Hand-over after the visit to our welding-equipment dealers

Small and medium fabricators are asking our dealers for a robot to take over steel MIG welding of brackets, frames and pipe joints. They want a six-axis arc welding robot arm, delivered ready to weld with its stand, wire feeder and torch. Controller and welding supply already exist. Plan for 3,000 a year.

What it must do:
- Carry 10 kg at 1420 mm reach, with load moments of 22 N m about each of the first two wrist axes and 9.8 N m about the last.
- Move at 170°/s or more on the three main axes, 350°/s on the first two wrist axes and 500°/s on the last.
- Swing 300° about its base, and turn the torch 400° without unwinding, for pipe joints.
- Return to a taught point within ±0.1 mm.
- Weld at 350 A, 60% duty, with 1.2 mm wire.
- Run from 200 V three-phase, at about 1 kW average, in 0 to 45 °C, among spatter, fume and grinding dust.

Where it goes:
- The arm's foot must sit 400 mm above the floor, to suit the tables already in use.
- The stand may take 500 x 500 mm of floor. Everything together must stay under 220 kg, for the dealers' lifting gear.
- Dealers stock arms and stands separately, so any arm must bolt to any stand without fitting.

What users complained of:
- Torch cables that catch on clamps and fixtures. A worn cable must be changeable on site without opening a gearbox.
- Arms that sink when the power fails.
- Arms that must be lifted off after overrunning the base swing in a crash.

The maker is a typical robot builder: machining, grinding, gear cutting, sheet metal, welding, moulding, painting and assembly in house or close by, with foundries, forges, extruders, and drive, bearing and cable suppliers on call.

The designer's answer:

**What the brief loads**

The 22 N m wrist moment puts the centre of a 10 kg load 0.224 m from the wrist centre (22 / 98.1). With the arm stretched level, and estimated masses of 13 kg for the lower arm, 30 kg for elbow and feeder and 12 kg for forearm and wrist, the shoulder J2 holds 9.81 x (13 x 0.3 + 30 x 0.6 + 12 x 1.0 + 10 x 1.5) = 480 N m. The elbow J3 holds 9.81 x (12 x 0.4 + 10 x 0.9) = 135 N m.

**Decisions**

1. **The torch cable runs through the wrist.** An outside cable would wrap round the torch mount: a 40 mm conduit on a 78 mm diameter takes up π x 118 = 370 mm per turn, and that slack is what catches on clamps. So J4 and J6 are hollow, with bores of 46 mm (in its liner) and 44 mm. A swivel in the torch mount keeps J6 from twisting the cable.

2. **The forearm holds the wrist from one side.** A fork would enclose the cable. With a beam on the right only, the cable leaves the forearm 200 mm behind J5 and can be drawn out forwards there. The price is an overhung wrist. Its 60 x 76 x 8 crossed roller bearing sees 2 x 22 / 0.068 = 650 N from the load moment, against a rating of 8.7 kN.

3. **The lower arm stands beside the elbow.** An arm in the middle plane would stop the forearm folding back. This one bows out to 134 mm from that plane, about 25 mm clear of the forearm's outer side with J4 at zero. Lengths of 150, 600, 200 and 640 mm give 150 + 600 + √(200² + 640²) = 1420 mm. The arm is a hollow A356-T6 casting, 104 x 70 mm at its narrowest with 8 mm walls. The full J2 peak of 1900 N m there would give about 30 MPa.

4. **The feeder rides behind the elbow, on the J4 line.** On the floor it would push wire through metres of liner. Here the torch cable is about 0.7 m long, and J4 only twists it, by up to 190° each way. The feeder's 7 kg adds 41 N m at J2.

5. **Main axes use cycloidal reducers with built-in main bearings.** They carry the arm's tilting moment without separate bearings.
   - J1 is hollow, since cables outside it would be wound through 340°. Its motor stands 105 mm off the axis and drives through a 23 to 82 spur pair.
   - J2 and J3 have their motors on the axis. The carrier screws go in through the motor's seat, which the motor then closes. Hardened steel rings, 4 mm thick at J2 and 3 mm at J3, are sunk in under their heads, as the bare aluminium would yield there.

6. **Wrist motors lie in the forearm.** Motors behind the elbow would need nested shafts through J4, where the cable runs. Two 42 mm motors lie beside it instead, each driving a spur pair and a hypoid set. J6 continues through a cross shaft in the J5 hub and a bevel pair. J4's motor hangs under the elbow. J5's hypoid set is 60 to 1, since 50 to 1 would leave J5 3 N m short of its worst load. The wrist motors are therefore bought for 6000 rpm, and the controller holds J5's peak at 90 N m to spare its gears.

| Axis | Total ratio | Speed, °/s | Motor rpm | Rated / peak, N m | Static need, N m (wrist: load alone) |
|---|---|---|---|---|---|
| J1 | 114 | 210 | 3990 | 490 / 1225 | none |
| J2 | 125 | 190 | 3960 | 780 / 1900 | 480 |
| J3 | 115 | 210 | 4025 | 240 / 600 | 135 |
| J4 | 75 | 400 | 5000 | 50 / 150 | 22 |
| J5 | 90 | 400 | 6000 | 36 / 90 | 22, up to 33 with J6's load |
| J6 | 49.9 | 600 | 4990 | 20 / 55 | 9.8 |

   J1 works against inertia, about 13 x 0.45² + 30 x 0.75² + 12 x 1.15² + 10 x 1.65² = 63 kg m² with the arm stretched. Its peak torque reaches full speed in about 0.2 s.

7. **The J4 joint is sized by J3's peak.** If all 600 N m reached the 70 x 100 x 13 bearing, it would see 2 x 600 / 0.085 = 14.1 kN, against 27.7 kN. The eight M6 at the forearm's root would see 4 x 600 / (8 x 0.064) = 4.7 kN each.

8. **Shims keep backlash small.** Shims set each hypoid mesh and the bevels, and preloaded bearing pairs hold the pinions. Dowels and pilots fix the spur centres.

9. **The base stop is a part that may bend.** A dog on the turning J1 case meets a soft 20 mm square pin. At J1's peak, 12.5 kN on its very tip gives 12,500 x 27 / 1333 = 250 MPa. In a crash it bends, then unbolts to the front with the arm in place. J2's stop is a thick rubber sleeve on a steel block.

10. **The stand locates the arm.** Two dowels in the top plate enter a reamed hole and a slot in the base. The slot is 3 mm longer than wide, so it absorbs differences in spacing. The top plate is faced and drilled after welding, so weld distortion does not reach the foot. Loose, the stand would tip: the stretched arm and load pull 9.81 x (13 x 0.45 + 30 x 0.75 + 12 x 1.15 + 10 x 1.65) = 575 N m about its middle, against 9.81 x 203.5 x 0.21 = 419 N m from the whole weight. So four bonded M20 anchors come with the stand, and are set 110 mm deep through the holes in its floor plate. At worst J2 and J3 jerk the upright arm against each other at their peaks, which pushes the shoulder sideways with about 4.6 kN. At the floor that is 1900 + 4600 x 0.85 = 5810 N m, or 5810 / (2 x 0.36) = 8.1 kN of pull on each of two anchors. With J1's peak, each also sees 4.6 / 4 + 1.225 / (4 x 0.255) = 2.4 kN sideways. They are bought for 20 kN of pull each in C20/25 concrete. As they belong in the user's floor, the model leaves them out.

**Cables and hoses**

- The motor harness makes a turn and a half in the base, to take up J1's twist, and rises through a 58 mm liner. Sleeved loops cross J2 and J3.
- 350 A at 60% is 270 A continuous. The weld lead has 70 mm² of copper and the torch cable 64 mm², or 3.9 and 4.2 A/mm².
- The torch cable's gas and air hoses are FKM and PTFE, because its cores are estimated to reach 100 °C.
- An insulating adapter parts torch and flange. Its two pins sit in separate blind holes, so no metal joins the two.

**Making, at 3,000 a year**

- *Base:* sand-cast iron, 10 mm walls, cored.
- *Turret, lower arm, elbow, forearm:* A356-T6 sand castings, since their hollows need cores. Machined faces carry 2.5 mm of stock.
- *Seven smaller housings, plates and covers:* A356-T6 gravity die castings. They repeat well from a metal die, and need draft and open shapes. Only the wrist housing takes a sand core.
- *Spur gears:* 16MnCr5, hobbed, case hardened, bores ground.
- *Spindle, hub, flange, retainers:* turned steel, with hardened and ground tracks where seals run.
- *Brackets and guards:* laser-cut 4 mm steel, bent where needed.
- *Stand:* plasma-cut plates, sawn square tube and laser-cut gussets, welded.
- *Small pieces:* moulded ABS battery box, turned acetal liners, die-cut gaskets, pressed rubber sleeve, sawn stop pin and block.
- *Bought:* motors with brakes and encoders, reducers, hypoid and bevel sets, bearings, seals, hardened rings, connectors, feeder, torch and floor anchors.

**Assembly and service**

1. Weld, machine and paint the stand; bolt on the base.
2. Fit cable tube, J1 reducer and centre gear, then turret, stops and J1 motor.
3. Bolt the J2 and J3 reducers to the lower arm, lay the J2 ring in the turret, bolt the arm to it, and add the J2 motor.
4. Build the elbow on the bench, fit it with the J3 ring under the screws, and add the J3 motor.
5. Add the forearm, the shimmed wrist gear case, and the wrist body.
6. Fit feeder and torch, then the harness with its connector plate, the torch cable, covers and cells.
7. Fill with grease and oil, and set the axes' zero marks.

To change the torch cable, undo the nut at the feeder and two M4 screws at the wrist. No gearbox is opened.

**Check against the brief**

- 10 kg at 1420 mm: main axes' drives sufficient, and the J2 and J3 joints by sum for a single peak, but not shown for fatigue; both joints are to be tested at peak.
  - At J2's peak, each of twelve M10 carrier screws must hold 3.7 kN by friction. That needs about 25 kN of clamp, and as tightening scatters, some screws of grade 12.9 will reach 40. Bare aluminium under the heads would see 235 to 377 MPa, and yields at about 200. The 4 mm ring spreads the clamp over about 239 mm² a screw, which makes 105 to 167 MPa.
  - J3's ten M8 need 13 to 21 kN. That would be 187 to 304 MPa on bare aluminium, and is 87 to 141 MPa under the 3 mm ring.
  - The rings leave walls of 11 and 10 mm. J1's peak tilts the J2 joint most with the arm stretched to the rear. With 39.2 kg m and 33.3 kg m² about J1, that is 1225 x (1 + 0.15 x 39.2 / 33.3) = 1440 N m, a pull of 152 N/mm round the rim of the ring's recess. The wall alone would see 6 x 152 x 12 / 11² = 90 MPa. J3's joint can take nearly all of the 1225 N m, when the elbow stands over the J1 axis and the forearm is level. At 244 N/mm, its wall would see 6 x 244 x 9 / 10² = 132 MPa. Both are below yield, but sand-cast A356-T6 endures only about 60 MPa in fatigue. The walls' life must be worked out before release, with the support of ring and carrier and the notch at the recess's corner, and the walls thickened if it falls short.
- Wrist moments: met by sum for J4 and J6, not shown for J5. The drives give 50, 36 and 20 N m rated, but J6's load also reacts on J5 through the cross shaft, and can raise J5's need to 22 + 9.8 x 32 / 28 = 33 N m. The wrist's own weight adds about 1. J5's motor and ratio make 0.6 x 90 = 54 N m, of which an estimated third is lost in the gears, and 36 is left. That is only 6% above the 34 needed, so the gears' loss must be measured before release, and a stronger motor fitted if it is higher. J5's motor heating and the life of the hypoid and bevel gears are to be tested.
- Speeds: met for each axis alone, 190, 400 and 600°/s at the least.
- Base swing and torch turn: met, 340° and 540°.
- ±0.1 mm: to be tested.
- 350 A at 60%: cable heating to be tested. 1.2 mm wire: met, with a tip for 1.2 mm and a liner of 1.8 mm bore.
- 200 V: met, as all six motors are bought for it. 1 kW average, 0 to 45 °C, spatter and dust: to be tested.
- Foot height 400 mm, floor 420 x 420 mm: met.
- Mass: met by estimate, 193.5 kg, or about 195.5 with the anchors.
- Any arm on any stand: met by hole and slot.
- Torch cable changeable on site: met. Clear of fixtures: to be tested, since with J5 bent 85° the conduit stands about 20 mm above the forearm, and the loops at shoulder and elbow remain outside.
- Holding without power: met. The J2 brake gives 12 x 125 = 1500 N m, J3 517, J4 90, J5 54 and J6 30.
- Stop renewed in place: provided for; crash to be tested.

**Weak spots**

- J5's motion also turns J6's gears. With J5 at full speed in the unfavourable sense, and J6's motor at its 6000 rpm, J6 keeps only 721 - 400 x 32 / 28 = 264°/s. To reach 500°/s with J5 at 350, its motor would have to turn at about 7500 rpm. Whether the buyer needs both at once is still to be asked.
- At the ends of J5's travel the torch cable bends to an estimated 38 mm radius, the least its cores allow. It is a wear part. As nothing is in hand, the radius has to be measured on a made-up cable, and J5's travel cut if it is tighter.
- The wrist spur centres may be out by 0.105 mm, and their backlash allows 0.11. The gears' own runout can use up more than that difference, so the teeth must be cut thinner, as must those of J4's pair, at 0.125 against 0.137.
- J3 to J6 have no hard stops. Software must keep the wrist off the shoulder and turret, and the torch cable within its twist and bend. For J3 this limit has to be safety-rated (ISO 10218-1): the buyer must confirm that the controller offers it, or J3 needs a limiting device.
- The hollow flange is no standard pattern, so other torches need an adapter.

design.py (build123d, millimetres) builds the pieces and their assembly, and ends with product, the parts list, where each made piece names the folder of its shop programs. Its other words: bodies: what moves as one, the first standing still; joins: how the copies of a body hold; joints: a tree, each at 0 in the pose drawn; couples: gears, screws, belts and cables; cables: drawn only; order: each copy with the way it comes from, and how far; show: about six seconds of the product at work; stands: false if it is held, hung or bolted down; mounted: what a wall, door or bench holds; yearly: how many are made in a year; spec: the ratings, loads, sizes and flows of such a product; drives: what moves each axis; tools: tool points with their payload; harnesses: wires and cables with their ends, holds and runs, cut to length; tolerances: datums, sizes and fits that matter, by piece. Part 1 of 5:

FILE: design.py
"""Six-axis hollow-wrist arc welding robot, 10 kg at 1420 mm, with pedestal, wire feeder and torch."""

import functools
import math
from bisect import bisect
from contextlib import contextmanager
from itertools import accumulate

from build123d import *

# Each link has a frame on its own axis: x forward, y to the robot's left, z up. An outline lists its corners as (u, v) or (u, v, radius).

# ---- Axes
SHOULDER_X, SHOULDER_Z = 150, 450
ARM_LENGTH, ELBOW_OFFSET, FOREARM_LENGTH, FLANGE_X = 600, 200, 640, 100
POSE = {"J1": 0, "J2": 45, "J3": -29, "J4": -12, "J5": 85, "J6": -60}
TRAVEL = {"J1": (-170, 170), "J2": (-90, 160), "J3": (-265, 180), "J4": (-190, 190), "J5": (-140, 140), "J6": (-270, 270)}  # J5 and J6 with the torch cable fitted; bare they turn 190 and 360 each way
LEAD_IN = 0.5  # chamfer of seats and spigots
STOCK = 2.5  # left on cast faces that are machined
SPIGOT_L, SPIGOT_CORD, CLAMP_GAP = 3.2, 1, 0.2  # a register with an O-ring; a retainer's flange stands clear, so that its screws load the bearing
SCRIBE, ZERO_SCALE = 0.3, (16, 6, 0.5)  # depth of a witness line, and the scales by which the axes are mastered
DRAFT = math.tan(math.radians(2))

# ---- Screws, ISO 4762: pitch, tap drill, clearance hole, head, key
METRIC = {3: (0.5, 2.5, 3.4, 5.5, 2.5), 4: (0.7, 3.3, 4.5, 7, 3), 5: (0.8, 4.2, 5.5, 8.5, 4), 6: (1, 5, 6.6, 10, 5), 8: (1.25, 6.8, 9, 13, 6), 10: (1.5, 8.5, 11, 16, 8), 12: (1.75, 10.2, 13.5, 18, 10), 16: (2, 14, 18, 24, 14)}
PRESS_REAM, SLIP_REAM = -0.02, 0.03  # stock reamers under and over the size of an m6 dowel
SLOT_PLAY = 3  # by which a dowel's slot is longer than it is wide

# ---- Pedestal
PEDESTAL_H, PEDESTAL_PLATE, TOP_PLATE_T = 400, 20, 18
FLOOR_PLATE, ANCHOR_SQUARE, TOP_PLATE = 420, 360, 300
COLUMN, COLUMN_WALL, COLUMN_R, COLUMN_H = 200, 6, 14, PEDESTAL_H - PEDESTAL_PLATE - TOP_PLATE_T
FOOT_GUSSET, HEAD_GUSSET, GUSSET_T = (90, 150), (42, 100), 10

# ---- Base
FOOT, FOOT_T, FOOT_BOLTS = 283, 18, 250
FOOT_DOWELS, RATING_PLATE, RATING_PLATE_AT = [(96, -126), (96, 126)], (58, 40, 0.5), (-37, 64)
BASE_H, BASE_WALL, BASE_DECK, BASE_REAR = 212, 10, 20, -112
BASE_ROWS = [(FOOT_T - 4, 137, 128, 72), (FOOT_T + 6, 133, 126, 72), (200, 112, 111, 100), (206, 110, 109, 99), (209, 105, 104, 95)]  # z, front, half width, front corners
BASE_WINDOW = (86, 39, 184)  # half width, bottom, top
PANEL, PANEL_T = (100, 24, 204), 4
PANEL_SCREWS, J1_MARK_AT = [(-92, 32), (92, 32), (-92, 195), (80, 195)], (0, 197)
TUBE_BORE, TUBE_D, TUBE_FLANGE, TUBE_SCREWS, TUBE_Z, TUBE_TOP = 62, 70, 96, 84, 202, 314
TUBE_SEAL, LINER_BORE, SCREW_BOSS_Z = (TUBE_D, 85, 8), 58, 183
# J1 stop: a dog under the case meets a square pin in the base half a degree past the travel. The pin stands the drive's peak with 240 MPa.
# In a crash it bends in its well; it then unbolts and comes out of its slot to the front, with the arm in place
J1_STOP_R, J1_DOG_W, J1_PIN, J1_PIN_SEAT, J1_WELL_Z, J1_WELL_BOSS = 98, 10, (20, 57), 30, 191, 70
J1_WELL = [(86, -28, 10.2), (107, -28, 10.2), (120, -20, 10.2), (120, 20, 10.2), (107, 28, 10.2), (86, 28, 10.2)]
J1_PIN_X, J1_PIN_Z, J1_PIN_SCREWS = J1_STOP_R - J1_PIN[0] / 2, J1_WELL_Z - J1_PIN_SEAT, [(0, 7), (0, 20)]
GUARD_BOSS_AT, GUARD_HOLE_AT, FOOT_RELIEF = (106.5, 56), (95, 195), (68, 123, 3)  # the relief: half length, inner edge, height
MAIN_SOCKET_AT, FEEDER_SOCKET_AT, SIGNAL_SOCKET_AT, WELD_STUD_AT, HOSE_FITTINGS_AT = (-55, 111), (6, 158), (38, 158), (68, 158), [(-21, 96), (-21, 62)]
MAIN_SOCKET_SCREWS = [(y, z) for y in (-16, 16) for z in (-65, 65)]  # heavy-duty housing, size 24B
WELD_BUSH, WELD_BUSH_FLAT, WELD_COLLAR = 28, 12.5, 34  # the insulator through the plate, its flat against turning, and its collars
BATTERY_AT, BATTERY_BOX, BATTERY_FLANGE, BATTERY_WALL = (41, 78), (60, 64), (96, 74), 2.5
BATTERY_BOX_SCREWS, BATTERY_LID_SCREWS = [(y, z) for y in (-41, 41) for z in (-30, 30)], [(-41, 0), (41, 0)]
CELL, CELL_PITCH, CELL_SEAT = (26, 50), 28.5, 4  # IEC LR14
EARTH_AT, PANEL_EARTH_AT, BRACKET_T, BASE_BRACKET_SCREWS = (-129, 97), (-24, 174), 4, [(-2, 128), (26, 128)]

# ---- Cycloidal reducers
REDUCERS = {
    "J1": dict(carrier=164, spigot=110, length=58, bore=92, case=222, flange=222, steps=(8, 8, 56, 62), pilot=180, case_screws=(8, 206, 16), carrier_screws=(10, 134, 12), seal=(176, 4.5)),
    "J2": dict(carrier=114, spigot=56, length=60, bore=40, case=138, flange=172, steps=(4, 24, 40, 58), pilot=138, case_screws=(8, 155, 16), carrier_screws=(10, 86, 12), seal=(126, 7)),
    "J3": dict(carrier=88, spigot=42, length=54, bore=28, case=110, flange=140, steps=(4, 24, 38, 52), pilot=110, case_screws=(6, 126, 16), carrier_screws=(8, 62, 10), seal=(100, 7)),
}

# ---- Servomotors; z = 0 is the flange's face, the shaft points to +z and the sockets to +x
MOTORS = {
    "Main": dict(frame=130, across=126, flange=14, pilot=110, spigot=6, circle=145, screw=8, body=153, cap=37, cap_d=88, shaft=22, out=50, key=(6, 25), rotor=62, seal=(26, 37, 7)),
    "J3": dict(frame=90, across=88, flange=10, pilot=80, spigot=6, circle=100, screw=6, body=112, cap=36, cap_d=78, shaft=14, out=42, key=(5, 16), rotor=46, seal=(18, 30, 7)),
    "J4": dict(frame=60, across=60, flange=7, pilot=50, spigot=4, circle=70, screw=5, body=94, cap=18, cap_d=52, shaft=10, out=27, key=(3, 10), rotor=30, seal=(14, 24, 5)),
    "Wrist": dict(frame=42, across=41.5, flange=6, pilot=30, spigot=4, circle=48, screw=3, body=112, cap=20, cap_d=37, shaft=8, out=23, key=(2, 8), rotor=21, seal=(12, 22, 5)),
}
KEYWAY = {2: (1.2, 1), 3: (1.8, 1.4), 4: (2.5, 1.8), 5: (3, 2.3), 6: (3.5, 2.8), 8: (4, 3.3)}  # DIN 6885: depth in shaft and hub

# ---- Gearing: module, pinion's teeth
J1_SPUR, J4_SPUR, WRIST_SPUR, BEVELS = (2, 23, 82), (1, 20, 60), (0.8, 20, 30), (2.5, 32, 28)
RATIO = {"J1": 32, "J2": 125, "J3": 115, "J4": 25, "J5": 60, "J6": 38}  # of the cycloidal reducers and hypoid sets
BACKLASH, BEVEL_BACKLASH = 0.05, 0.006  # of a module, off each gear; the lapped bevels are shimmed to 0.03 mm in the mesh

# ---- Each hypoid pinion runs in two angular contact bearings, back to back
PINION_BEARING, PINION_SPACER_L, PINION_SHIM, PINION_KEY = (10, 30, 9), 16, 0.5, (3, 16)
LOCK_RING, PINION_NUT, PINION_COLLAR = (32, 1, 6), (10, 0.75, 18, 4), 15  # thread, pitch and length; thread, pitch, outside and length
PINION_STACK = LOCK_RING[2] + 2 * PINION_BEARING[2] + PINION_SPACER_L

# ---- Turret
TURRET_Z, TURRET_R, RIM_Z, DOME_Z, DOME_R = 268, 124, 288, 313, 94
J1_MOTOR_Y, J1_MOTOR_Z = J1_SPUR[0] * sum(J1_SPUR[1:]) / 2, 362
CENTRE_GEAR_Z, CENTRE_GEAR_W, CENTRE_GEAR_BORE, CENTRE_GEAR_SCREWS = 280, 16, 84, 100
J2_FACE, J2_MOTOR_Y, J2_HEADS_Y = -42, -10, -31
HEAD_RINGS = {"J2": (64, 109, 4), "J3": (46, 79, 3)}  # bore, outside and thickness of the hardened rings that lie at HEADS_Y, under the heads of the carrier screws
UPRIGHT_ROWS = [(270, 48, 122, -46, 62), (298, 46, 164, -46, 66), (398, 40, 238, -44.5, 38), (455, 44, 238, -44.5, 25), (520, 56, 237, -44.5, 22), (542, 74, 216, -44.5, 20)]  # z, rear, front, right, left
HOOD = [(30, 316), (160, 316, 20), (226, 388, 20), (226, 532, 22), (30, 532)]
EYES, EYE_TURN = [(162, -26, 546), (-112, -58, 296)], -30
J1_CASE_GAP, J1_CASE_WET = (4, 15), (3, 5)  # holes of the J1 case that lie under the pinion and the J2 wall, and in the pinion's room
J1_CASE_HOOD, HOOD_SEAT_X, HOOD_SEAT_Z = (0, 1), (79, 119), DOME_Z  # holes whose screws hold the upright's foot down, from a seat in the hood's floor
UPRIGHT_ROOT_R, J1_PILOT_DEPTH = 8, 10
TURRET_BRACKET_SCREWS, PLUG_GUARD_SCREWS = [(62, 338), (82, 332)], [(74, 492), (74, 515)]
MAST_Z, MAST_H, MAST_SCREWS = 320, 32, [(-54, -18), (-54, 8)]
# J2 stop: the arm's lug meets either end of a rubber sleeve on a steel block, 2 degrees past the travel. J3 turns more than once round, and has its software limits
J2_STOP_R, J2_LUG, J2_OVERRUN = 104, 17, 2
J2_STOP_ANGLE, J2_STOP_HALF = 180 + sum(TRAVEL["J2"]) / 2, 180 - (TRAVEL["J2"][1] - TRAVEL["J2"][0]) / 2 - J2_LUG - J2_OVERRUN
STOP_BLOCK, STOP_SPLAY, STOP_DOVETAIL, STOP_SCREWS, STOP_GRIP = (25, 64, 35), 25, 6, (-16, 16), 23

# ---- Lower arm. Rows: z, y from and to, half width
ARM_ROWS = [(-83, -130, -90, 83), (20, -154, -90, 82), (100, -178, -100, 72), (170, -197, -121, 63), (230, -204, -132, 58), (350, -204, -134, 52), (470, -204, -134, 53), (530, -203, -124, 60), (590, -180, -108, 68), (668, -146, -108, 68)]
ARM_ROOM = [(40, -149, -122, 46), (100, -170, -122, 60), (170, -189, -129, 55), (230, -196, -140, 50), (350, -196, -142, 44), (470, -196, -142, 45), (525, -194, -140, 48), (570, -180, -138, 38)]
ARM_HUBS = [("J2", 0, -82, 24), ("J3", ARM_LENGTH, -100, 20)]  # z, y of the face, depth of the bore
ARM_HOLES, ARM_HOLE_D = (190, 330), 38
ARM_PADS, ARM_PAD_Y = (240, 490), -208
ARM_PLATE_SCREWS = [(x, z) for x in (-32, 32) for z in ARM_PADS]

# ---- Elbow housing
J3_FACE, J3_MOTOR_Y, J3_HEADS_Y = -62, -34, -52
BARREL = [(68, 168), (68, 236), (24, 281), (0, 282), (-24, 281), (-68, 236), (-68, 168), (-42, 132), (0, 130), (42, 132)]
BARREL_REAR, BARREL_FRONT, BARREL_BORE = 88, 197, 116
GEAR_BOX = [(74, -61, 8), (168, -61, 10), (200, -30, 10), (201, 0), (200, 42, 10), (172, 71, 10), (92, 71, 10), (74, 54, 8), (72, 0)]
GEAR_ROOM = [(94, -40, 14), (160, -40, 14), (183, -10, 14), (183, 40, 20), (162, 62, 20), (132, 62, 20), (94, 34, 14)]
GEAR_BOX_Z, GEAR_BOX_TOP, J4_PLATE_T, GASKET_T = 74, 108, 13, 0.5  # the plate with its gasket
J3_WALL_FRONT, KEEL_REAR, KEEL_TOP, KEEL_Y = 64, -30, 126, (-60, -34)  # the keel carries the gear box on the J3 wall
J4_MOTOR_AT, J4_PINION_AT, J4_WHEEL_Z, J4_LOCK_Z = (108, 26), (148, 26), 76, 98
J4_PLATE_SCREWS = [(83, -50), (118, -51), (191, -20), (192, 30), (176, 58), (108, 64), (83, -16)]
J4_PLATE_DOWELS, ELBOW_BRACKET_SCREWS, MOTOR_COVER_SCREWS = [(100, -51), (192, 5)], [(140, -51), (165, -50)], [(172, -26), (172, 6)]
REAR_COVER_SCREWS = [(59, 234), (20, 268), (-20, 268), (-59, 234), (-59, 168), (-34, 141), (34, 141), (59, 168)]
SHELF_Z, FEEDER_BRACKET_SCREWS = 76, [(-44, -14), (-44, 14), (36, -14), (36, 14)]
FEEDER_SCREWS = [(-135, -40), (-135, 105), (30, 105), (-80, -40)]
SHELF_SIDE_HOLES, SHELF_REAR_HOLES, GEAR_BOX_HOLES = [(-30, 66), (22, 66)], [(-26, 66), (2, 66)], [(100, 83), (100, 97)]  # for the user's equipment
COVER_CORNER, LEAD_GUARD_SCREWS = 144, [(-42, 32), (28, 32), (-42, -30)]
J4_BEARING_X, J4_RETAINER_SCREWS, SPINDLE_BORE, SPINDLE_SCREWS = 181, 111, 50, 64
J4_BEARING, SPINDLE_DOWEL, SPINDLE_NUT, SPINDLE_KEY = (70, 100, 13), (SPINDLE_SCREWS / 2, 0), (65, 2, 85, 12), (8, 18)
J4_RETAINER_X, J4_HUB_X, SPINDLE_NUT_X = J4_BEARING_X + J4_BEARING[2], 158, 136
J4_ROOM_FRONT = J4_BEARING_X - 6.5  # the cored back of the bearing's shoulder
SPINDLE_REAR, SPINDLE_LINER_BORE = BARREL_REAR - 10, 46

# ---- Forearm and wrist housing
ROOT_X, MOUTH_X, FRONT_X, WRIST_X = 209, 440, 512, 524
FOREARM_HALF, FOREARM_LEFT, BEAM_Y, SIDE_Y, OUTER_Y, FOREARM_WALL = 50, 44, -35, -88, -108, 5
SIDE_SCREWS = [(x, z) for x in (262, 334, 406, 478) for z in (-43.5, 43.5)]
WRIST_TRAINS = {"J5": (-63, -22.5), "J6": (-66, 22.5)}  # y and z of each motor
WRIST_CENTRES = WRIST_SPUR[0] * sum(WRIST_SPUR[1:]) / 2
JOINT_INNER_SCREWS, JOINT_OUTER_SCREWS, JOINT_DOWELS = [(-33, z) for z in (-43, -32, 32, 43)], [(-95, -41), (-101, 0), (-95, 41)], [(-101, -34), (-102, 35)]
CASE_Y, CASE_PARTING, CASE_FACE = -48, -75, -100
COVER_SCREWS = [(x, side * z) for x, z in ((46, 16), (21, 42.5), (-27, 40), (-47, 10)) for side in (-1, 1)]  # from the J5 axis; the rear pair stands closer, to miss the pinions' bores
WRIST_BEARING, WRIST_SEAL, WRIST_RETAINER_D, WRIST_RETAINER_SCREWS = (60, 76, 8), (65, 75, 4), 87, 81.5
J5_BEARING_Y, J6_BEARING_X, WRIST_WHEEL_Z, WRIST_LOCK_Z = -60, 72, 1, 16
# The J5 ring gear seats on the hub's end over the shim that sets its backlash; a second shim is picked to nip the bearing's inner ring by 0.01 to 0.02
J5_HUB_END, J5_SHIM, J5_RING_WEB, J5_RING_BORE, J5_RING_SCREWS = 70.5, 0.5, 4, 33, 44
# The cross shaft runs in two taper roller bearings 30202, back to back: 6 kN at the J6 peak, against a static rating of 14.6. A shim between the cones sets the preload
TAPER_BEARING, TAPER_CONE_W, TAPER_CUP_W, CONE_BACKS, CROSS_SHIM = (15, 35, 11.75), 11, 10, (41, 70), 1
CUP_BACKS = CONE_BACKS[0] + TAPER_BEARING[2], CONE_BACKS[1] - TAPER_BEARING[2]

# ---- Wrist body, flange and torch
PLATE_Y, HUB_Y, HEAD_REAR, HEAD_X = -23, -42, 24, 58
HUB_SCREWS = (92, (68, 112, 157, 203, 248, 292))
HUB_SPIGOT, HEAD_SPIGOT, SPIGOT_LANDS = 85, 75, (0.5, 2.6)
WRIST_BORE, FLANGE_SCREWS, TOOL_SCREWS = 44, 53, 56
FLANGE_PIN, J6_MARK_ANGLE, BEVEL_SHIM = (26, 22.5), 11, 0.5  # radius and angle of the locating pins
J6_FLANGE, J6_FLANGE_SCREWS = (93, 3.5), (86, (34, 56, 124, 146))
J6_PORT_X, J6_PORT_R, SADDLE_X, SADDLE_Y, SADDLE_SCREWS, EQUIPMENT_HOLES = 66, 42.8, 18, -13, [(8.5, -30), (8.5, 30)], [(45, -41), (45, 41)]
TIP_X, TIP_OFF, NECK_ANGLE, NECK_BEND_R, CONDUIT_D = 404, 50, 22, 80, 40
# The torch cable has a power pin crimped on at each end: one is nutted to the feeder, the other plugs into the mount's swivel at the mouth of the J6 bore
POWER_PIN, PIN_BARREL, PLUG_THREAD, PLUG_THREAD_L, FEEDER_SOCKET_X, SWIVEL_X = (16, 22), (23.6, 14), 24, 7.5, 16, 58

X, Y, Z = Vector(1, 0, 0), Vector(0, 1, 0), Vector(0, 0, 1)


# ================================================================ Sketching

def on_x(x):
    return Plane.YZ.offset(x)


def on_y(y):
    return Plane.XZ.offset(-y)


def on_z(z):
    return Plane.XY.offset(z)


def polar(r, angle, about=(0, 0)):
    return about[0] + r * math.cos(math.radians(angle)), about[1] + r * math.sin(math.radians(angle))


def bolt_circle(d, count, first=0.0, about=(0, 0)):
    return [polar(d / 2, first + 360 * k / count, about) for k in range(count)]


def oblong(u0, u1, v0, v1, r=0):
    return [(u0, v0, r), (u1, v0, r), (u1, v1, r), (u0, v1, r)]


def octagon(flats, across, r=0):
    """A square whose corners are cut off, to the size across them."""
    a, b = flats / 2, across / math.sqrt(2) - flats / 2
    return [(u, v, r) for u, v in ((a, -b), (a, b), (b, a), (-b, a), (-a, b), (-a, -b), (-b, -a), (b, -a))]


def grown(corners, by):
    """The outline moved outward, its radii kept."""
    points = [Vector(*c[:2]) for c in corners]
    hand = math.copysign(1, sum(a.cross(b).Z for a, b in zip(points, points[1:] + points[:1])))
    out = []
    for k, p in enumerate(points):
        m, n = ((b - a).normalized().cross(Z) * hand for a, b in ((points[k - 1], p), (p, points[(k + 1) % len(points)])))
        q = p + (m + n) * (by / (1 + m.dot(n)))
        out.append((q.X, q.Y, *corners[k][2:]))
    return out


def outline(corners, plane=Plane.XY):
    """A face from corners, each rounded to its radius."""
    points, ends, edges = [Vector(*c[:2]) for c in corners], [], []
    for k, p in enumerate(points):
        r = corners[k][2] if len(corners[k]) > 2 else 0
        a, b = (points[k - 1] - p).normalized(), (points[(k + 1) % len(points)] - p).normalized()
        half = math.radians(a.get_angle(b)) / 2
        ends.append((p + a * (r / math.tan(half)), p + (a + b).normalized() * (r / math.sin(half) - r), p + b * (r / math.tan(half))) if r else (p,))
    for here, ahead in zip(ends, ends[1:] + ends[:1]):
        if len(here) == 3:
            edges.append(Edge.make_three_point_arc(*here))
        edges.append(Edge.make_line(here[-1], ahead[0]))
    return plane * Face(Wire(edges))


def prism(corners, on, start, end):
    return Solid.extrude(outline(corners, on(start)), on(end).origin - on(start).origin)


def lofted(on, sections, ruled=True):
    """A solid through (place, outline) sections."""
    return Solid.make_loft([outline(corners, on(at)).outer_wire() for at, corners in sections], ruled)


def pointing(at, way, side=None):
    """A place whose z points along way and whose x points to side."""
    return Plane(Vector(at), side or (Y if abs(way.X) > 0.9 else X), way).location


def turned(profile, at=(0, 0, 0), way=Z):
    """A solid of revolution from (diameter, height) corners."""
    return pointing(at, way) * Solid.revolve(outline([(d / 2, *rest) for d, *rest in profile], Plane.XZ), 360, Axis.Z)


def rod(d, at, way, length, end_d=None):
    return turned([(0, 0), (d, 0), (end_d or d, length), (0, length)], at, way)


def swept(d, points, bend):
    """A round bar along straight lines with bends between them."""
    with BuildLine(mode=Mode.PRIVATE) as path:
        FilletPolyline(*points, radius=bend)
    return Solid.sweep(Face(Wire.make_circle(d / 2, Plane(points[0], z_dir=Vector(points[1]) - Vector(points[0])))), path.wire())


def cut(*solids):
    add(list(solids), mode=Mode.SUBTRACT)


def hollow_edges(part, low, high):
    """The sharp inside edges whose middles lie in a box."""
    found, faces = [], [(face, set(face.edges())) for face in part.faces()]
    for edge in part.edges():
        middle = edge.position_at(0.5)
        if all(a <= v <= b for a, v, b in zip(low, middle, high)):
            m, *n = (face.normal_at(middle) for face, edges in faces if edge in edges)
            if n and m.get_angle(n[0]) > 25 and part.solid().is_inside(middle + (m - n[0]).normalized() * 0.1):
                found.append(edge)
    return found


def arm_section(z, y0, y1, half, n):
    """A full, rounded outline across the arm, drafted both ways from x = 0. n: 2 an ellipse, 6 nearly square."""
    y, deep, edges = (y0 + y1) / 2, (y1 - y0) / 2, []
    for wide in (half, -half):
        lean = DRAFT * half
        turns = [k * math.pi / 400 for k in range(401)]
        rise = [abs(math.sin(t)) ** (2 / n) if 0 < k < 400 else 0 for k, t in enumerate(turns)]
        fine = [Vector(wide * r, y + (deep - lean * r) * math.copysign(abs(math.cos(t)) ** (2 / n), math.cos(t)), z) for t, r in zip(turns, rise)]
        run = [0, *accumulate((b - a).length for a, b in zip(fine, fine[1:]))]
        spots = [(bisect(run, s := run[-1] * k / 12) - 1, s) for k in range(1, 12)]
        points = [fine[0], *(fine[i] + (fine[i + 1] - fine[i]) * ((s - run[i]) / (run[i + 1] - run[i])) for i, s in spots), fine[-1]]
        ways = [Vector(way * wide, -lean, 0).normalized() * (run[-1] / 12) for way in (1, -1)]
        edges.append(Edge.make_spline(points, ways, parameters=list(range(13)), scale=False))
    return Wire(edges)


def flowing(rows, n, round_ends=False, count=32):
    """A smooth solid along z through rows, at even steps on curves that never overshoot them."""
    if round_ends:
        close = lambda row, way: [(row[0] + way * row[3] * (1 - math.sqrt(1 - f * f)), row[1] - 20 * (1 - math.sqrt(1 - f * f)), row[2], row[3] * f) for f in (0.2, 0.35, 0.5, 0.65, 0.8, 0.9, 0.97)]
        rows = close(rows[0], 1) + rows[1:-1] + close(rows[-1], -1)[::-1]
    steps = [math.hypot(b[0] - a[0], max(abs(v - u) for u, v in zip(a[1:], b[1:]))) for a, b in zip(rows, rows[1:])]
    rates = [[(v - u) / h for u, v in zip(a, b)] for a, b, h in zip(rows, rows[1:], steps)]
    slopes = [rates[0], *([2 * p * q / (p + q) if p * q > 0 else 0 for p, q in zip(a, b)] for a, b in zip(rates, rates[1:])), rates[-1]]
    sections = []
    for i in range(count):
        s, k = i * sum(steps) / (count - 1), 0
        while k < len(steps) - 1 and s > steps[k]:
            s, k = s - steps[k], k + 1
        t, h = s / steps[k], steps[k]
        row = [(1 + 2 * t) * (1 - t) ** 2 * a + t * (1 - t) ** 2 * h * p + t * t * (3 - 2 * t) * b + t * t * (t - 1) * h * q for a, b, p, q in zip(rows[k], rows[k + 1], slopes[k], slopes[k + 1])]
        sections.append(arm_section(*row, n))
    return Solid.make_loft(sections)


# ================================================================ Machined features
# Each cuts the part that is being built and is noted for its program. "at" lies on the face and "way" points out of it.

FEATURES, BUILDING = {}, []


def piece(function):
    """Builds a piece once, and keeps the list of its features."""
    @functools.cache
    @functools.wraps(function)
    def built(*sizes):
        BUILDING.append([])
        part = function(*sizes)
        FEATURES[(function.__name__, *sizes)] = BUILDING.pop()
        return part
    return built


def features(function, *sizes):
    function(*sizes)
    return FEATURES[(function.__name__, *sizes)]


def note(kind, **sizes):
    BUILDING[-1].append({"kind": kind, **sizes})


def across(way):
    return on_x if way.X else on_y if way.Y else on_z


def spots(way, level, points):
    return [across(way)(level).from_local_coords(p[:2]) for p in points]


def faced(way, level, within=None, height=8):
    """A flat face: all that stands above the level is milled off, or only what lies within an outline."""
    cut(prism(within or oblong(-900, 900, -900, 900), across(way), level, level + height * sum(way)))
    note("face", way=way, at=across(way)(level).origin, within=within and outline(within, across(way)(level)), height=height)


def bored(way, level, point, d, depth, fit=True, lead=LEAD_IN):
    """A flat-bottomed bore; one that fits has a lead-in."""
    at, = spots(way, level, [point])
    mouth = [(d, -lead), (d + 2 * lead, 0)] if fit else [(d, 0)]
    cut(turned([(0, -depth), (d, -depth), *mouth, (0, 0)], at, way))
    note("bore", way=way, at=at, d=d, depth=depth, fit=fit, lead=lead)


def spigot(way, level, point, d, height, out_to):
    """A round register with a lead-in, and the flat face about its foot."""
    at, = spots(way, level, [point])
    cut(turned([(d, -height), (out_to, -height), (out_to, 0), (d - 2 * LEAD_IN, 0), (d, -LEAD_IN)], at, way))
    note("spigot", way=way, at=at, d=d, depth=height, out_to=out_to)


def drill_point(d, depth):
    return [(0, -depth - d / 2 * math.tan(math.radians(20))), (d, -depth)]


def drilled(way, level, points, d, depth, reamed=False):
    places = spots(way, level, points)
    core = round(d - 0.2, 1)
    end = [*drill_point(core, depth + 1.5), (core, -depth), (d, -depth)] if reamed else drill_point(d, depth)
    cut(*(turned([*end, (d, 0), (0, 0)], at, way) for at in places))
    note("ream" if reamed else "drill", way=way, places=places, d=d, depth=depth)


def spot_faced(way, level, points, d, height):
    places = spots(way, level, points)
    cut(*(rod(d, at, way, height) for at in places))
    note("spot", way=way, places=places, d=d, height=height)


def tapped(way, level, points, m, depth, pitch=None):
    pitch, core = (pitch, m - pitch) if pitch else METRIC[m][:2]
    places, hole = spots(way, level, points), depth + 2.5 * pitch
    cut(*(turned([*drill_point(core, hole), (core, -depth), (m, -depth), (m, 0), (0, 0)], at, way) for at in places))
    note("tap", way=way, places=places, d=m, depth=depth, pitch=pitch, core=core, hole=hole)


def pinion_seat(way, level, point):
    """The bore for a pinion's bearings, with a fine thread for the lock ring in its mouth."""
    (at,), (m, pitch, length) = spots(way, level, [point]), LOCK_RING
    bored(way, level, point, m - pitch, length + 2.5 * pitch, fit=False)
    bored(way, level - sum(way) * (length + 2.5 * pitch), point, PINION_BEARING[1], PINION_STACK + PINION_SHIM - length - 2.5 * pitch, lead=0.3)
    cut(rod(m, at, -way, length + 0.8))
    note("tapped bore", way=way, places=[at], d=m, depth=length + 0.8, pitch=pitch)


def scribed(way, level, start, end):
    """A witness line, cut with a point of 90 degrees."""
    a, b = spots(way, level, [start, end])
    cut(pointing(a, (b - a).normalized(), way) * prism([(-SCRIBE, 0), (SCRIBE, -2 * SCRIBE), (SCRIBE, 2 * SCRIBE)], on_z, 0, (b - a).length))
    note("scribe", way=way, ends=(a, b), depth=SCRIBE)


def sealed_spigot(d, z):
    """Corners of a register that starts at z, with a groove that squeezes its O-ring by a quarter."""
    land, floor = d - 0.04, d - 1.5 * SPIGOT_CORD
    return [(d - 0.6, z), (land, z + 0.3), (land, z + 0.8), (floor, z + 0.8), (floor, z + 2.3), (land, z + 2.3), (land, z + SPIGOT_L)]


def key_seat(way, level, point, along, width, length):
    """A closed keyway in a shaft, DIN 6885."""
    at, = spots(way, level, [point])
    deep = KEYWAY[width][0]
    cut(pointing(at, way, along) * prism(oblong(-length / 2, length / 2, -width / 2, width / 2, 0.499 * width), on_z, -deep, 0))
    note("key", way=way, at=at, along=along, d=width, length=length, depth=deep)


def dowel_slot(way, level, point, toward, width, depth):
    """Takes the dowel that only clocks a piece: close across, and long toward the dowel that centres it."""
    at, centre = spots(way, level, [point, toward])
    along, length = (centre - at).normalized(), width + SLOT_PLAY
    cut(pointing(at, way, along) * prism(oblong(-length / 2, length / 2, -width / 2, width / 2, 0.499 * width), on_z, -depth, 0))
    note("dowel slot", way=way, at=at, along=along, d=width, length=length, depth=depth)


def keyway(bore, width, z0, z1):
    """A keyway through a hub, toward +x, DIN 6885."""
    to = bore / 2 + KEYWAY[width][1]
    cut(prism(oblong(0, to, -width / 2, width / 2), on_z, z0, z1))
    note("keyway", w=width, to=to, z0=z0, z1=z1)


def lathe_body(outside, inside=()):
    """A turned body from its outer and inner (diameter, z) corners, both with z rising."""
    add(turned([*outside, *(list(inside)[::-1] or [(0, outside[-1][1]), (0, outside[0][1])])]))
    note("turn", outside=list(outside), inside=list(inside))


def half_tooth(module, teeth, r):
    """Half the angle of a 20 degree involute tooth at radius r."""
    pressure, pitch_r = math.radians(20), module * teeth / 2
    there = math.acos(min(1, pitch_r * math.cos(pressure) / r))
    return (math.pi / 2 - BACKLASH) / teeth + math.tan(pressure) - pressure - math.tan(there) + there


def spur_teeth(module, teeth, z0, z1):
    """Cuts the gaps of a spur gear, with a tooth on +x."""
    pitch_r = module * teeth / 2
    root, tip = pitch_r - 1.25 * module, pitch_r + 1.1 * module
    low = max(root, pitch_r * math.cos(math.radians(20)))
    radii, edges = [low + (tip - low) * f for f in (0, 0.1, 0.3, 0.6, 1)], []
    for k in range(teeth):
        at = lambda r, side, k=k: Vector(*polar(r, 360 * k / teeth + side * math.degrees(half_tooth(module, teeth, r))), z0)
        edges += [Edge.make_spline([at(r, side) for r in radii]) for side in (-1, 1)]
        edges += [Edge.make_line(at(tip, -1), at(tip, 1)), Edge.make_line(at(root, 1), at(root, -1, k + 1))]
        edges += [Edge.make_line(at(root, side), at(low, side)) for side in (-1, 1) if low > root]
    cut(Solid.extrude(Face(Wire.make_circle(tip + 1, on_z(z0)), [Wire(edges)]), Z * (z1 - z0)))
    note("teeth", module=module, teeth=teeth, z0=z0, z1=z1)


def bevel_point(teeth, mate, height, along=1.0):
    """(diameter, z) on a bevel gear whose apex is the origin: height modules above the pitch cone, along 1 at the heel."""
    cone, module = math.atan2(teeth, mate), BEVELS[0] * along
    return module * (teeth + 2 * height * math.cos(cone)), module * (mate / 2 - height * math.sin(cone))


def bevel_flank(teeth, mate, count=7):
    """Rays from the apex along one flank of the gap on +x, root first: a spherical involute of 20 degrees."""
    cone, length = math.atan2(teeth, mate), math.hypot(teeth, mate) / 2
    base = math.asin(math.sin(cone) * math.cos(math.radians(20)))
    involute = lambda a: math.acos(math.cos(a) / math.cos(base)) / math.sin(base) - math.acos(math.tan(base) / math.tan(a)) if a > base else 0
    root, tip, rays = cone - math.atan(1.1 / length), cone + math.atan(1.15 / length), []
    for k in range(count):
        a = root + (tip - root) * k / (count - 1)
        turn = (math.pi / 2 + BEVEL_BACKLASH) / teeth + involute(a) - involute(cone)
        rays.append(Vector(math.sin(a) * math.cos(turn), math.sin(a) * math.sin(turn), math.cos(a)))
    return rays


def bevel_teeth(teeth, mate):
    """Cuts the gaps of a bevel gear, with a gap on +x."""
    # the spiral teeth are drawn straight
    middle, wires = Vector(teeth, 0, mate) * (BEVELS[0] / 2), []
    for along in (0.76, 1.004):
        left = [ray * (along * middle.length ** 2 / ray.dot(middle)) for ray in bevel_flank(teeth, mate)]
        right = [Vector(p.X, -p.Y, p.Z) for p in left]
        d, z = bevel_point(teeth, mate, -1.25, along)
        wires.append(Wire([Edge.make_spline(left), Edge.make_line(left[-1], right[-1]), Edge.make_spline(right[::-1]), Edge.make_three_point_arc(right[0], (d / 2, 0, z), left[0])]))
    gap = Solid.make_loft(wires, True)
    cut(*(Rot(0, 0, 360 * k / teeth) * gap for k in range(teeth)))


def bevel_rim(teeth, mate):
    """The blank's corners: tip at the toe, tip at the heel, and the heel just under the root."""
    return [bevel_point(teeth, mate, 1, 0.87), bevel_point(teeth, mate, 1), bevel_point(teeth, mate, -1.33)]


def bend_allowance(t, angle):
    """Length in the flat of a bend whose inner radius is the thickness."""
    return math.radians(abs(angle)) * 1.38 * t


def sheet(t, corners, holes=(), windows=(), bends=(), plane=Plane.XY):
    """A sheet piece from its flat. holes: (diameter, points); bends: (from, to, angle), and what lies left of the line folds up."""
    cuts = [Pos(p) * Face(Wire.make_circle(d / 2)) for d, points in holes for p in points] + [w if isinstance(w, Face) else outline(w) for w in windows]
    flat = Face((corners if isinstance(corners, Face) else outline(corners)).outer_wire(), [c.outer_wire() for c in cuts])
    folds = []
    for a, b, angle in bends:
        along, wide = (Vector(b) - Vector(a)).normalized(), bend_allowance(t, angle)
        left = Z.cross(along)
        folds.append((Vector(a) - left * (wide / 2), Vector(b) - left * (wide / 2), left * wide, along, angle))
    zones = [Face(Wire.make_polygon([a - along * 0.1, b + along * 0.1, b + along * 0.1 + over, a - along * 0.1 + over])) for a, b, over, along, _ in folds]
    panels = flat.cut(*zones).faces() if zones else [flat]
    panel_at = lambda p: min(range(len(panels)), key=lambda k: panels[k].distance_to(p))
    places, solids = {}, []
    for a, b, over, along, angle in folds:
        before = places.get(panel_at((a + b) / 2 - over * 0.1), Location())
        hinge = a + Z * (2 * t if angle > 0 else -t)
        places[panel_at((a + b) / 2 + over * 1.1)] = before * Pos(hinge) * Location((0, 0, 0), along, angle) * Pos(-hinge - over)
        solids.append(before * Solid.revolve(Face(Wire.make_polygon([a, b, b + Z * t, a + Z * t])), abs(angle), Axis(hinge, along * math.copysign(1, angle))))
    solids += [places.get(k, Location()) * Solid.extrude(panel, Z * t) for k, panel in enumerate(panels)]
    add([plane.location * s for s in solids])
    note("sheet", t=t, flat=flat, bends=list(bends), plane=plane)


# ================================================================ The castings as they leave the mould: a skin, less the room that the core leaves

@functools.cache
def base_skin():
    a, lug = FOOT / 2, 92
    side = [(a, a - 12, 6), (a - 12, a, 6), (lug, a, 8), (lug - 14, a - 10, 8), (14 - lug, a - 10, 8), (-lug, a, 8), (12 - a, a, 6), (-a, a - 12, 6), (-a, lug, 8), (8 - a, lug - 14, 8)]
    foot = side + [(x, -y, r) for x, y, r in side[::-1]]
    rear = lambda z: BASE_REAR - STOCK - (BASE_H - z) * DRAFT / 2
    with BuildPart() as skin:
        add(lofted(on_z, [(-STOCK, foot), (FOOT_T - 1, grown(foot, -0.7)), (FOOT_T + 1, grown(foot, -2.5))]))
        add(lofted(on_z, [(z, [(rear(z), -min(half - 6, 105 - z / 50), 3), (-84, -half, 30), (front, -half, r), (front, half, r), (-84, half, 30), (rear(z), min(half - 6, 105 - z / 50), 3)]) for z, front, half, r in BASE_ROWS]))
        add(rod(176, (0, 0, 205), Z, BASE_H + STOCK - 205, 174))
        fillet(hollow_edges(skin.part, (-89, -89, 208), (89, 89, 210)), 2.5)
        fillet(hollow_edges(skin.part, (-a, -a, FOOT_T), (a, a, FOOT_T + 2)), 2)
        y, z = GUARD_BOSS_AT  # for the connectors' guard, which is an extra
        add(prism(oblong(96, y + 8, z - 10, z + 10, 4), on_x, BASE_REAR - STOCK, -84))
    return skin.part


@functools.cache
def base_room():
    rows = [(z, front - BASE_WALL, half - BASE_WALL, r) for z, front, half, r in ((-12, 135, 128, 63), (FOOT_T + 6, 133, 126, 63), (BASE_H - BASE_DECK - 10, 114, 112, 87), (BASE_H - BASE_DECK, 104, 102, 79))]
    half, low, high = BASE_WINDOW
    with BuildPart() as room:
        add(lofted(on_z, [(z, [(-101 + z * DRAFT / 2, -w, 28), (front, -w, r), (front, w, r), (-101 + z * DRAFT / 2, w, 28)]) for z, front, w, r in rows]))
        add(prism(oblong(-half, half, low, high, 10), on_x, -122, -70))
        add(rod(TUBE_D - 6, (0, 0, 180), Z, 45))
        cut(turned([(100, 194), (112, SCREW_BOSS_Z, 3), (156, SCREW_BOSS_Z, 3), (168, 194)]))  # keeps the J1 screws' holes blind
        cut(turned([(0, J1_PIN_Z - 14), (52, J1_PIN_Z - 14, 5), (J1_WELL_BOSS, 194), (0, 194)], (J1_STOP_R, 0, 0)))  # backs the J1 stop pin and closes its well
    return room.part


@functools.cache
def turret_skin():
    low, waist, top = TURRET_Z - STOCK, (RIM_Z + DOME_Z) / 2, J1_MOTOR_Z + STOCK
    seat = lambda half, near, far, r: oblong(-half, half, near, far, r)
    with BuildPart() as skin:
        add(turned([(0, waist), (2 * DOME_R - 1, waist), (2 * DOME_R - 2, DOME_Z, 10), (0, DOME_Z)]))
        add(lofted(on_z, [(z, oblong(rear, front, right, left, 9)) for z, rear, front, right, left in UPRIGHT_ROWS]))
        fillet(hollow_edges(skin.part, (0, -DOME_R, DOME_Z - 0.5), (DOME_R, DOME_R, DOME_Z + 0.5)), UPRIGHT_ROOT_R)
        add(turned([(0, low), (2 * TURRET_R + 2, low), (2 * TURRET_R, RIM_Z, 4), (2 * DOME_R, RIM_Z, 1.5), (2 * DOME_R - 1, waist), (0, waist)]))
        cut(prism(HOOD, on_y, J2_MOTOR_Y + STOCK, 90))
        fillet(hollow_edges(skin.part, (0, J2_MOTOR_Y, 315), (240, -5, 540)), 5)
        add(lofted(on_z, [(low, seat(46, 48, 142, 40)), (305, seat(52, 42, 152, 38)), (345, seat(68, 37, 173, 16)), (top, seat(67, 38, 172, 16))]))  # J1 motor seat
        for x, y, z in EYES:
            start = max(low, z - 34) if z < DOME_Z else z - 12
            add(rod(31, (x, y, start), Z, z + STOCK - start, 28))
        add(lofted(on_z, [(DOME_Z - 2, oblong(-66, -42, -30, 20, 8)), (MAST_Z + STOCK, oblong(-65, -43, -29, 19, 8))]))  # pad for the mast
        fillet(hollow_edges(skin.part, (-68, -32, DOME_Z - 1), (-40, 22, DOME_Z + 1)), 2.5)
        add(lofted(on_x, [(234, oblong(-41, -23, 434, 466, 4)), (243, oblong(-40, -25, 436, 464, 4))]))  # pad for the zero mark
        fillet(hollow_edges(skin.part, (232, -44, 430), (240, -20, 470)), 2.5)
    return skin.part


@functools.cache
def turret_room():
    with BuildPart() as room:
        add(turned([(0, 255), (174, 255), (174, 301, 4), (TUBE_D + 4, 301), (TUBE_D + 4, 325), (0, 325)]))
        add(turned([(0, 276), (58, 276, 3), (60, 336), (104, 336, 3), (104, 375), (0, 375)], (0, J1_MOTOR_Y, 0)))
        add(turned([(0, -50), (50, -50), (50, J2_HEADS_Y + STOCK), (104, J2_HEADS_Y + STOCK, 3), (104, 0), (0, 0)], (SHOULDER_X, 0, SHOULDER_Z), Y))
    return room.part


@functools.cache
def lower_arm_skin():
    with BuildPart() as skin:
        add(flowing(ARM_ROWS, 5, round_ends=True))
        for name, z, y, _ in ARM_HUBS:
            d = REDUCERS[name]["flange"] + 1
            add(turned([(0, -STOCK), (d, -STOCK), (d, 18, 12), (d - 54, 36), (0, 36)], (0, y, z), -Y))
        lug = [(*polar(r, 90 + side * J2_LUG), 5) for r, side in ((92, -1), (120, -1), (120, 1), (92, 1))]
        add(lofted(on_y, [(-118, grown(lug, 10)), (-78, lug), (J2_FACE - 4, lug)]))  # meets the J2 stops
        for z in ARM_PADS:
            pad = lambda a, b, r: [(-a, z - b, r), (0, z - b - 1), (a, z - b, r), (a, z + b, r), (0, z + b + 1), (-a, z + b, r)]
            add(lofted(on_y, [(-186, pad(46, 16, 12)), (ARM_PAD_Y - STOCK - 1.5, pad(43, 11, 9))]))
        cut(prism([(-60, ARM_PAD_Y - STOCK), (0, ARM_PAD_Y - STOCK - 1.2), (60, ARM_PAD_Y - STOCK), (60, -220), (-60, -220)], on_z, 0, ARM_LENGTH))  # draft
    return skin.part


@functools.cache
def lower_arm_room():
    with BuildPart() as room:
        add(flowing(ARM_ROOM, 4, count=20))
        add(turned([(0, 0), (104, 0, 10), (140, 70), (0, 70)], (0, -126, 6), -Y))  # the dishes of the hubs open into the hollow
        add(turned([(0, 0), (78, 0, 10), (112, 80), (0, 80)], (0, -141, ARM_LENGTH - 4), -Y))
        for name, z, y, deep in ARM_HUBS:
            add(turned([(0, -16), (REDUCERS[name]["pilot"] - 6, -16), (REDUCERS[name]["pilot"] - 6, deep - STOCK, 3), (0, deep - STOCK)], (0, y, z), -Y))
        for z in ARM_HOLES:
            add(rod(ARM_HOLE_D, (0, -160, z), Y, 60))
    return room.part


@functools.cache
def elbow_housing_skin():
    barrel = [(y, z, 0 if y == 0 else 8) for y, z in BARREL]
    nose = [(y * 0.94, min(z, ELBOW_OFFSET + (z - ELBOW_OFFSET) * 0.82), r) for y, z, r in barrel]
    neck = [(94, -44, 8), (162, -44, 10), (186, -24, 10), (187, 0), (186, 34, 10), (166, 54, 10), (106, 54, 10), (93, 42, 8), (91, 0)]
    wall = [(-60, -52, 16), (34, -52, 14), (J3_WALL_FRONT, -14, 16), (J3_WALL_FRONT, 66), (-60, 66)]
    top = SHELF_Z + STOCK
    with BuildPart() as skin:
        add(lofted(on_x, [(BARREL_REAR - STOCK, barrel), (178, barrel), (BARREL_FRONT + STOCK, nose)]))
        add(lofted(on_z, [(GEAR_BOX_Z - STOCK, GEAR_BOX), (GEAR_BOX_TOP - 3, GEAR_BOX), (GEAR_BOX_TOP + 1, grown(GEAR_BOX, -4)), (118, neck), (160, neck)]))
        add(prism(wall, on_y, J3_FACE - STOCK, J3_MOTOR_Y + STOCK))
        add(prism([(-62, 56, 5), (J3_WALL_FRONT, 56, 5), (J3_WALL_FRONT, 76, 7), (96, 76), (96, 120), (70, 120, 8), (53, top), (-62, top, 5)], on_y, KEEL_Y[0] + 1, 28))  # shelf for the feeder, and its haunch
        add(prism([(KEEL_REAR, 60), (J3_WALL_FRONT, 60), (J3_WALL_FRONT, 76, 7), (164, 76), (164, 104), (146, KEEL_TOP, 10), (58, KEEL_TOP, 20), (KEEL_REAR, top + 2)], on_y, *KEEL_Y))
        add(prism([(J3_MOTOR_Y, -24), (24, 40, 8), (24, 58), (J3_MOTOR_Y, 58)], on_x, -59, -50))  # rib under the shelf
        add(rod(30, (122, 60, 218), Y, 11 + STOCK, 28))  # sight glass boss
        fillet(hollow_edges(skin.part, (100, 67, 200), (140, 69, 235)), 2.5)
    return skin.part


@functools.cache
def elbow_housing_room():
    with BuildPart() as room:
        add(turned([(0, 76), (BARREL_BORE - 6, 76), (BARREL_BORE - 6, 101), (BARREL_BORE + 3, 106), (BARREL_BORE + 3, J4_ROOM_FRONT, 3), (86, J4_ROOM_FRONT), (86, 208), (0, 208)], (0, 0, ELBOW_OFFSET), X))
        add(prism(GEAR_ROOM, on_z, 62, J4_LOCK_Z - 1))
        add(prism(oblong(104, 170, -34, -2, 12), on_z, 90, 160))  # oil way
        add(rod(23, (*J4_PINION_AT, 90), Z, 75))
        add(turned([(0, -70), (36, -70), (36, J3_HEADS_Y + STOCK), (74, J3_HEADS_Y + STOCK, 3), (74, -25), (0, -25)], way=Y))
    return room.part


def forearm_section(right, less=0):
    left, top = FOREARM_LEFT, FOREARM_HALF
    return grown([(left + 1, 0), (left, 27, 10), (left - 24, top, 10), (right, top, 2), (right, -top, 2), (left - 24, -top, 10), (left, -27, 10)], -less)


def joint_section(inner=-26):
    """The flange where forearm, motor plate and wrist housing meet, with a channel for the torch cable."""
    top = FOREARM_HALF + 0.5
    half = [(BEAM_Y + 0.5, 17, 3), (inner, 24, 3), (inner - 1, top, 5), (-93, top, 8), (OUTER_Y + 1, 36, 8)]
    return half + [(OUTER_Y, 0)] + [(y, -z, r) for y, z, r in half[::-1]]


@functools.cache
def forearm_skin():
    right = SIDE_Y - STOCK
    with BuildPart() as skin:
        add(lofted(on_x, [(ROOT_X - STOCK, forearm_section(-62, 4)), (ROOT_X + 6, forearm_section(-74)), (ROOT_X + 18, forearm_section(right)), (FRONT_X - 6, forearm_section(right))]))
        cut(prism([(MOUTH_X, 60), (MOUTH_X, BEAM_Y, 12), (530, BEAM_Y), (530, 60)], on_z, -60, 60))
        add(prism(joint_section(), on_x, FRONT_X - 14, FRONT_X + STOCK))
    return skin.part


@functools.cache
def forearm_room():
    inner = BEAM_Y - FOREARM_WALL
    with BuildPart() as room:
        add(lofted(on_x, [(ROOT_X + 15, forearm_section(-64, FOREARM_WALL)), (ROOT_X + 30, forearm_section(-78, FOREARM_WALL)), (MOUTH_X - 30, forearm_section(-78, FOREARM_WALL))]))
        add(prism(forearm_section(inner - 0.1, FOREARM_WALL - 0.1), on_x, MOUTH_X - 40, MOUTH_X + 16))  # the mouth
        add(prism(oblong(244, FRONT_X - 24, -37, 37, 14), on_y, -60, -96))  # the side window
        add(prism(oblong(FRONT_X - 50, FRONT_X - 14, -34, 34), on_y, -80, -95))
        add(prism([(inner - 0.3, -44.7, 8), (inner - 0.3, 44.7, 8), (-75, 44.7, 3), (-89, 31, 3), (-89, -31, 3), (-75, -44.7, 3)], on_x, 372, FRONT_X + 12))  # the motors' way in
        add(rod(SPINDLE_BORE - 6, (ROOT_X - 12, 0, 0), X, 40))
    return room.part


@functools.cache
def side_cover_skin():
    plan = lambda less, rear: [(228 + rear, less - FOREARM_HALF, 30 - less / 2), (FRONT_X - 15, less - FOREARM_HALF, 3), (FRONT_X - 15, FOREARM_HALF - less, 3), (228 + rear, FOREARM_HALF - less, 30 - less / 2)]
    with BuildPart() as skin:
        add(lofted(on_y, [(SIDE_Y + 1.5, plan(0, 0)), (-93, grown(plan(0.3, 2), -0.4)), (-106, grown(plan(12, 22), -1)), (OUTER_Y - 1, grown(plan(19, 36), -1.2))]))
    return skin.part


def case_plan(less=0, rear=WRIST_X - STOCK):
    x, top = FOREARM_LENGTH, FOREARM_HALF
    return grown([(rear - less, -top, 1), (x + 24, -top, 12), (x + 53, -19, 12), (x + 53, 19, 12), (x + 25, top, 12), (rear - less, top, 1)], -less)

@functools.cache
def wrist_housing_skin():
    with BuildPart() as skin:
        add(lofted(on_y, [(CASE_Y + STOCK, case_plan(3.5, WRIST_X + 4)), (-58, case_plan(0.3, WRIST_X + 4)), (CASE_PARTING, case_plan(-0.3, WRIST_X + 4)), (-92, case_plan(0.3, WRIST_X + 4)), (CASE_FACE, case_plan(2, WRIST_X + 4)), (OUTER_Y + 1, case_plan(14, WRIST_X + 4))]))
        add(prism(joint_section(), on_x, WRIST_X - STOCK, WRIST_X + 10))
        add(lofted(on_x, [(WRIST_X + 6, oblong(-60, BEAM_Y, -22, 22, 5)), (WRIST_X + 36, oblong(-60, BEAM_Y - 4, -22, 22, 5)), (WRIST_X + 56, oblong(-60, CASE_Y, -34, 34, 5))]))  # rib
        for side in (-1, 1):  # the waist
            bevel = lambda by: [(-40, side * (23 + by)), (-66, side * (55 + by)), (-40, side * 80)]
            cut(lofted(on_x, [(WRIST_X + 11, bevel(21)), (WRIST_X + 24, bevel(0)), (WRIST_X + 56, bevel(0)), (WRIST_X + 86, bevel(21))]))
    return skin.part


@functools.cache
def wrist_body_skin():
    top = FOREARM_HALF
    plate = [(HEAD_X + 8, -top - 1, 1), (HEAD_X + 8, top + 1, 1), (-23, top - 0.5, 10), (-51, 22, 10), (-51, -22, 10), (-23, 0.5 - top, 10)]
    with BuildPart() as skin:
        add(lofted(on_y, [(HUB_Y - 5, plate), (PLATE_Y - 2.5, grown(plate, -0.7)), (PLATE_Y + 2, grown(plate, -4.5))]))
        add(prism([(-55, HUB_Y - 1.5), (HEAD_X + STOCK, HUB_Y - 3.5), (HEAD_X + STOCK, PLATE_Y + 1.5), (-55, PLATE_Y - 0.5)], on_z, -60, 60), mode=Mode.INTERSECT)  # draft
        add(turned([(0, HEAD_REAR), (63, HEAD_REAR), (67, 27), (85, 28.5, 4), (86, 44), (93, 46, 2), (94, HEAD_X + STOCK), (0, HEAD_X + STOCK)], way=X))
        fillet(hollow_edges(skin.part, (HEAD_REAR - 1, PLATE_Y, -top), (HEAD_X + 3, top, top)), 2.5)
        for _, z in SADDLE_SCREWS:  # ribs beside the conduit
            add(lofted(on_x, [(x, oblong(PLATE_Y - 3, y, z - half, z + half, 2)) for x, y, half in ((-24, PLATE_Y + 2.5, 5), (6, SADDLE_Y + 1.5, 6.2), (31, SADDLE_Y + 2.5, 7))]))
    return skin.part


# ================================================================ Made pieces

def clear(m):
    return METRIC[m][2]


def screw_circle(name, which):
    m, d, count = REDUCERS[name][which]
    return m, bolt_circle(d, count)


def moved(points, by):
    return [(u + by[0], v + by[1], *rest) for u, v, *rest in points]


def motor_screws(size, about=(0, 0)):
    return bolt_circle(MOTORS[size]["circle"], 4, 45, about)


FOOT_HOLES = bolt_circle(FOOT_BOLTS * math.sqrt(2), 4, 45)
J1_CASE_HOLES = [p for k, p in enumerate(screw_circle("J1", "case_screws")[1]) if k not in J1_CASE_GAP + J1_CASE_HOOD]
J1_WET_HOLES, J1_HOOD_HOLES = ([screw_circle("J1", "case_screws")[1][k] for k in holes] for holes in (J1_CASE_WET, J1_CASE_HOOD))
SHOULDER, ELBOW_AXIS, WRIST_AXIS = (SHOULDER_X, SHOULDER_Z), (0, ELBOW_OFFSET), (FOREARM_LENGTH, 0)
STOP_PLACE = Pos(SHOULDER_X, J2_FACE, SHOULDER_Z) * Rot(0, J2_STOP_ANGLE, 0) * pointing((0, 0, J2_STOP_R), -Y, Z)
STOP_HOLES = [(at.X, at.Z) for y in STOP_SCREWS for at in [(STOP_PLACE * Pos(0, y)).position]]
FLANGE_HOLES, J5_OIL_HOLES = bolt_circle(FLANGE_SCREWS, 8, FLANGE_PIN[1])[1:], bolt_circle(J5_RING_SCREWS, 4, 22.5)
RETAINER_HOLES = bolt_circle(WRIST_RETAINER_SCREWS, 8, 22.5)
HUB_HOLES = [polar(HUB_SCREWS[0] / 2, a) for a in HUB_SCREWS[1]]
J6_FLANGE_HOLES = [polar(J6_FLANGE_SCREWS[0] / 2, side * a) for a in J6_FLANGE_SCREWS[1] for side in (-1, 1)]
J5_RING_HOLES, J5_RING_DOWEL = bolt_circle(J5_RING_SCREWS, 8), polar(J5_RING_SCREWS / 2 + 1.5, 67.5)
COVER_GLASS, COVER_PLUGS = (0, 27), [(22, 27), (35, 0), (22, -27), (-27, -3)]
J1_PORT, J2_PORTS, J3_PORT, J4_GLASS, J4_PORT = (14, 322), [(30, -14), (-28, 8)], (0, ARM_LENGTH + 16), (122, 218), (122, 0, 281)
J1_OUTLET, J2_INLET, J3_INLET, J4_DRAIN = (-50, -52, DOME_Z - 1), (188, -22, 541), (0, -46, -51), (172, 38)
LEAD_CLAMP_AT, LEAD_CLAMP_D = (266, -20, 0), 11
WRIST_PORT, WRIST_PORT_Y, FOREARM_PORT = (546, -9), -39, (400, -68)


# ---- Pedestal

@piece
def make_floor_plate():
    a = FLOOR_PLATE / 2
    with BuildPart() as plate:
        sheet(PEDESTAL_PLATE, oblong(-a, a, -a, a, 20), [(26, bolt_circle(ANCHOR_SQUARE * math.sqrt(2), 4, 45)), (120, [(0, 0)])])
    return plate.part


@piece
def make_column():
    with BuildPart() as column:
        with BuildSketch():
            RectangleRounded(COLUMN, COLUMN, COLUMN_R)
            RectangleRounded(COLUMN - 2 * COLUMN_WALL, COLUMN - 2 * COLUMN_WALL, COLUMN_R - COLUMN_WALL, mode=Mode.SUBTRACT)
        extrude(amount=COLUMN_H)
    return column.part


TOP_PLATE_PLAN = oblong(-TOP_PLATE / 2, TOP_PLATE / 2, -TOP_PLATE / 2, TOP_PLATE / 2, 14)


@piece
def make_top_plate():
    with BuildPart() as plate:
        sheet(PEDESTAL_PLATE, TOP_PLATE_PLAN, [(120, [(0, 0)])])
        faced(Z, TOP_PLATE_T)
        tapped(Z, TOP_PLATE_T, FOOT_HOLES, 16, TOP_PLATE_T + 4)
        drilled(Z, TOP_PLATE_T, FOOT_DOWELS, 8 + PRESS_REAM, 10, reamed=True)
    return plate.part


def gusset(out, high):
    with BuildPart() as plate:
        sheet(GUSSET_T, [(0, 10), (10, 0), (out, 0), (out, 12), (12, high), (0, high)], plane=on_y(GUSSET_T / 2))
    return plate.part


@piece
def make_foot_gusset():
    return gusset(*FOOT_GUSSET)


@piece
def make_head_gusset():
    return gusset(*HEAD_GUSSET)
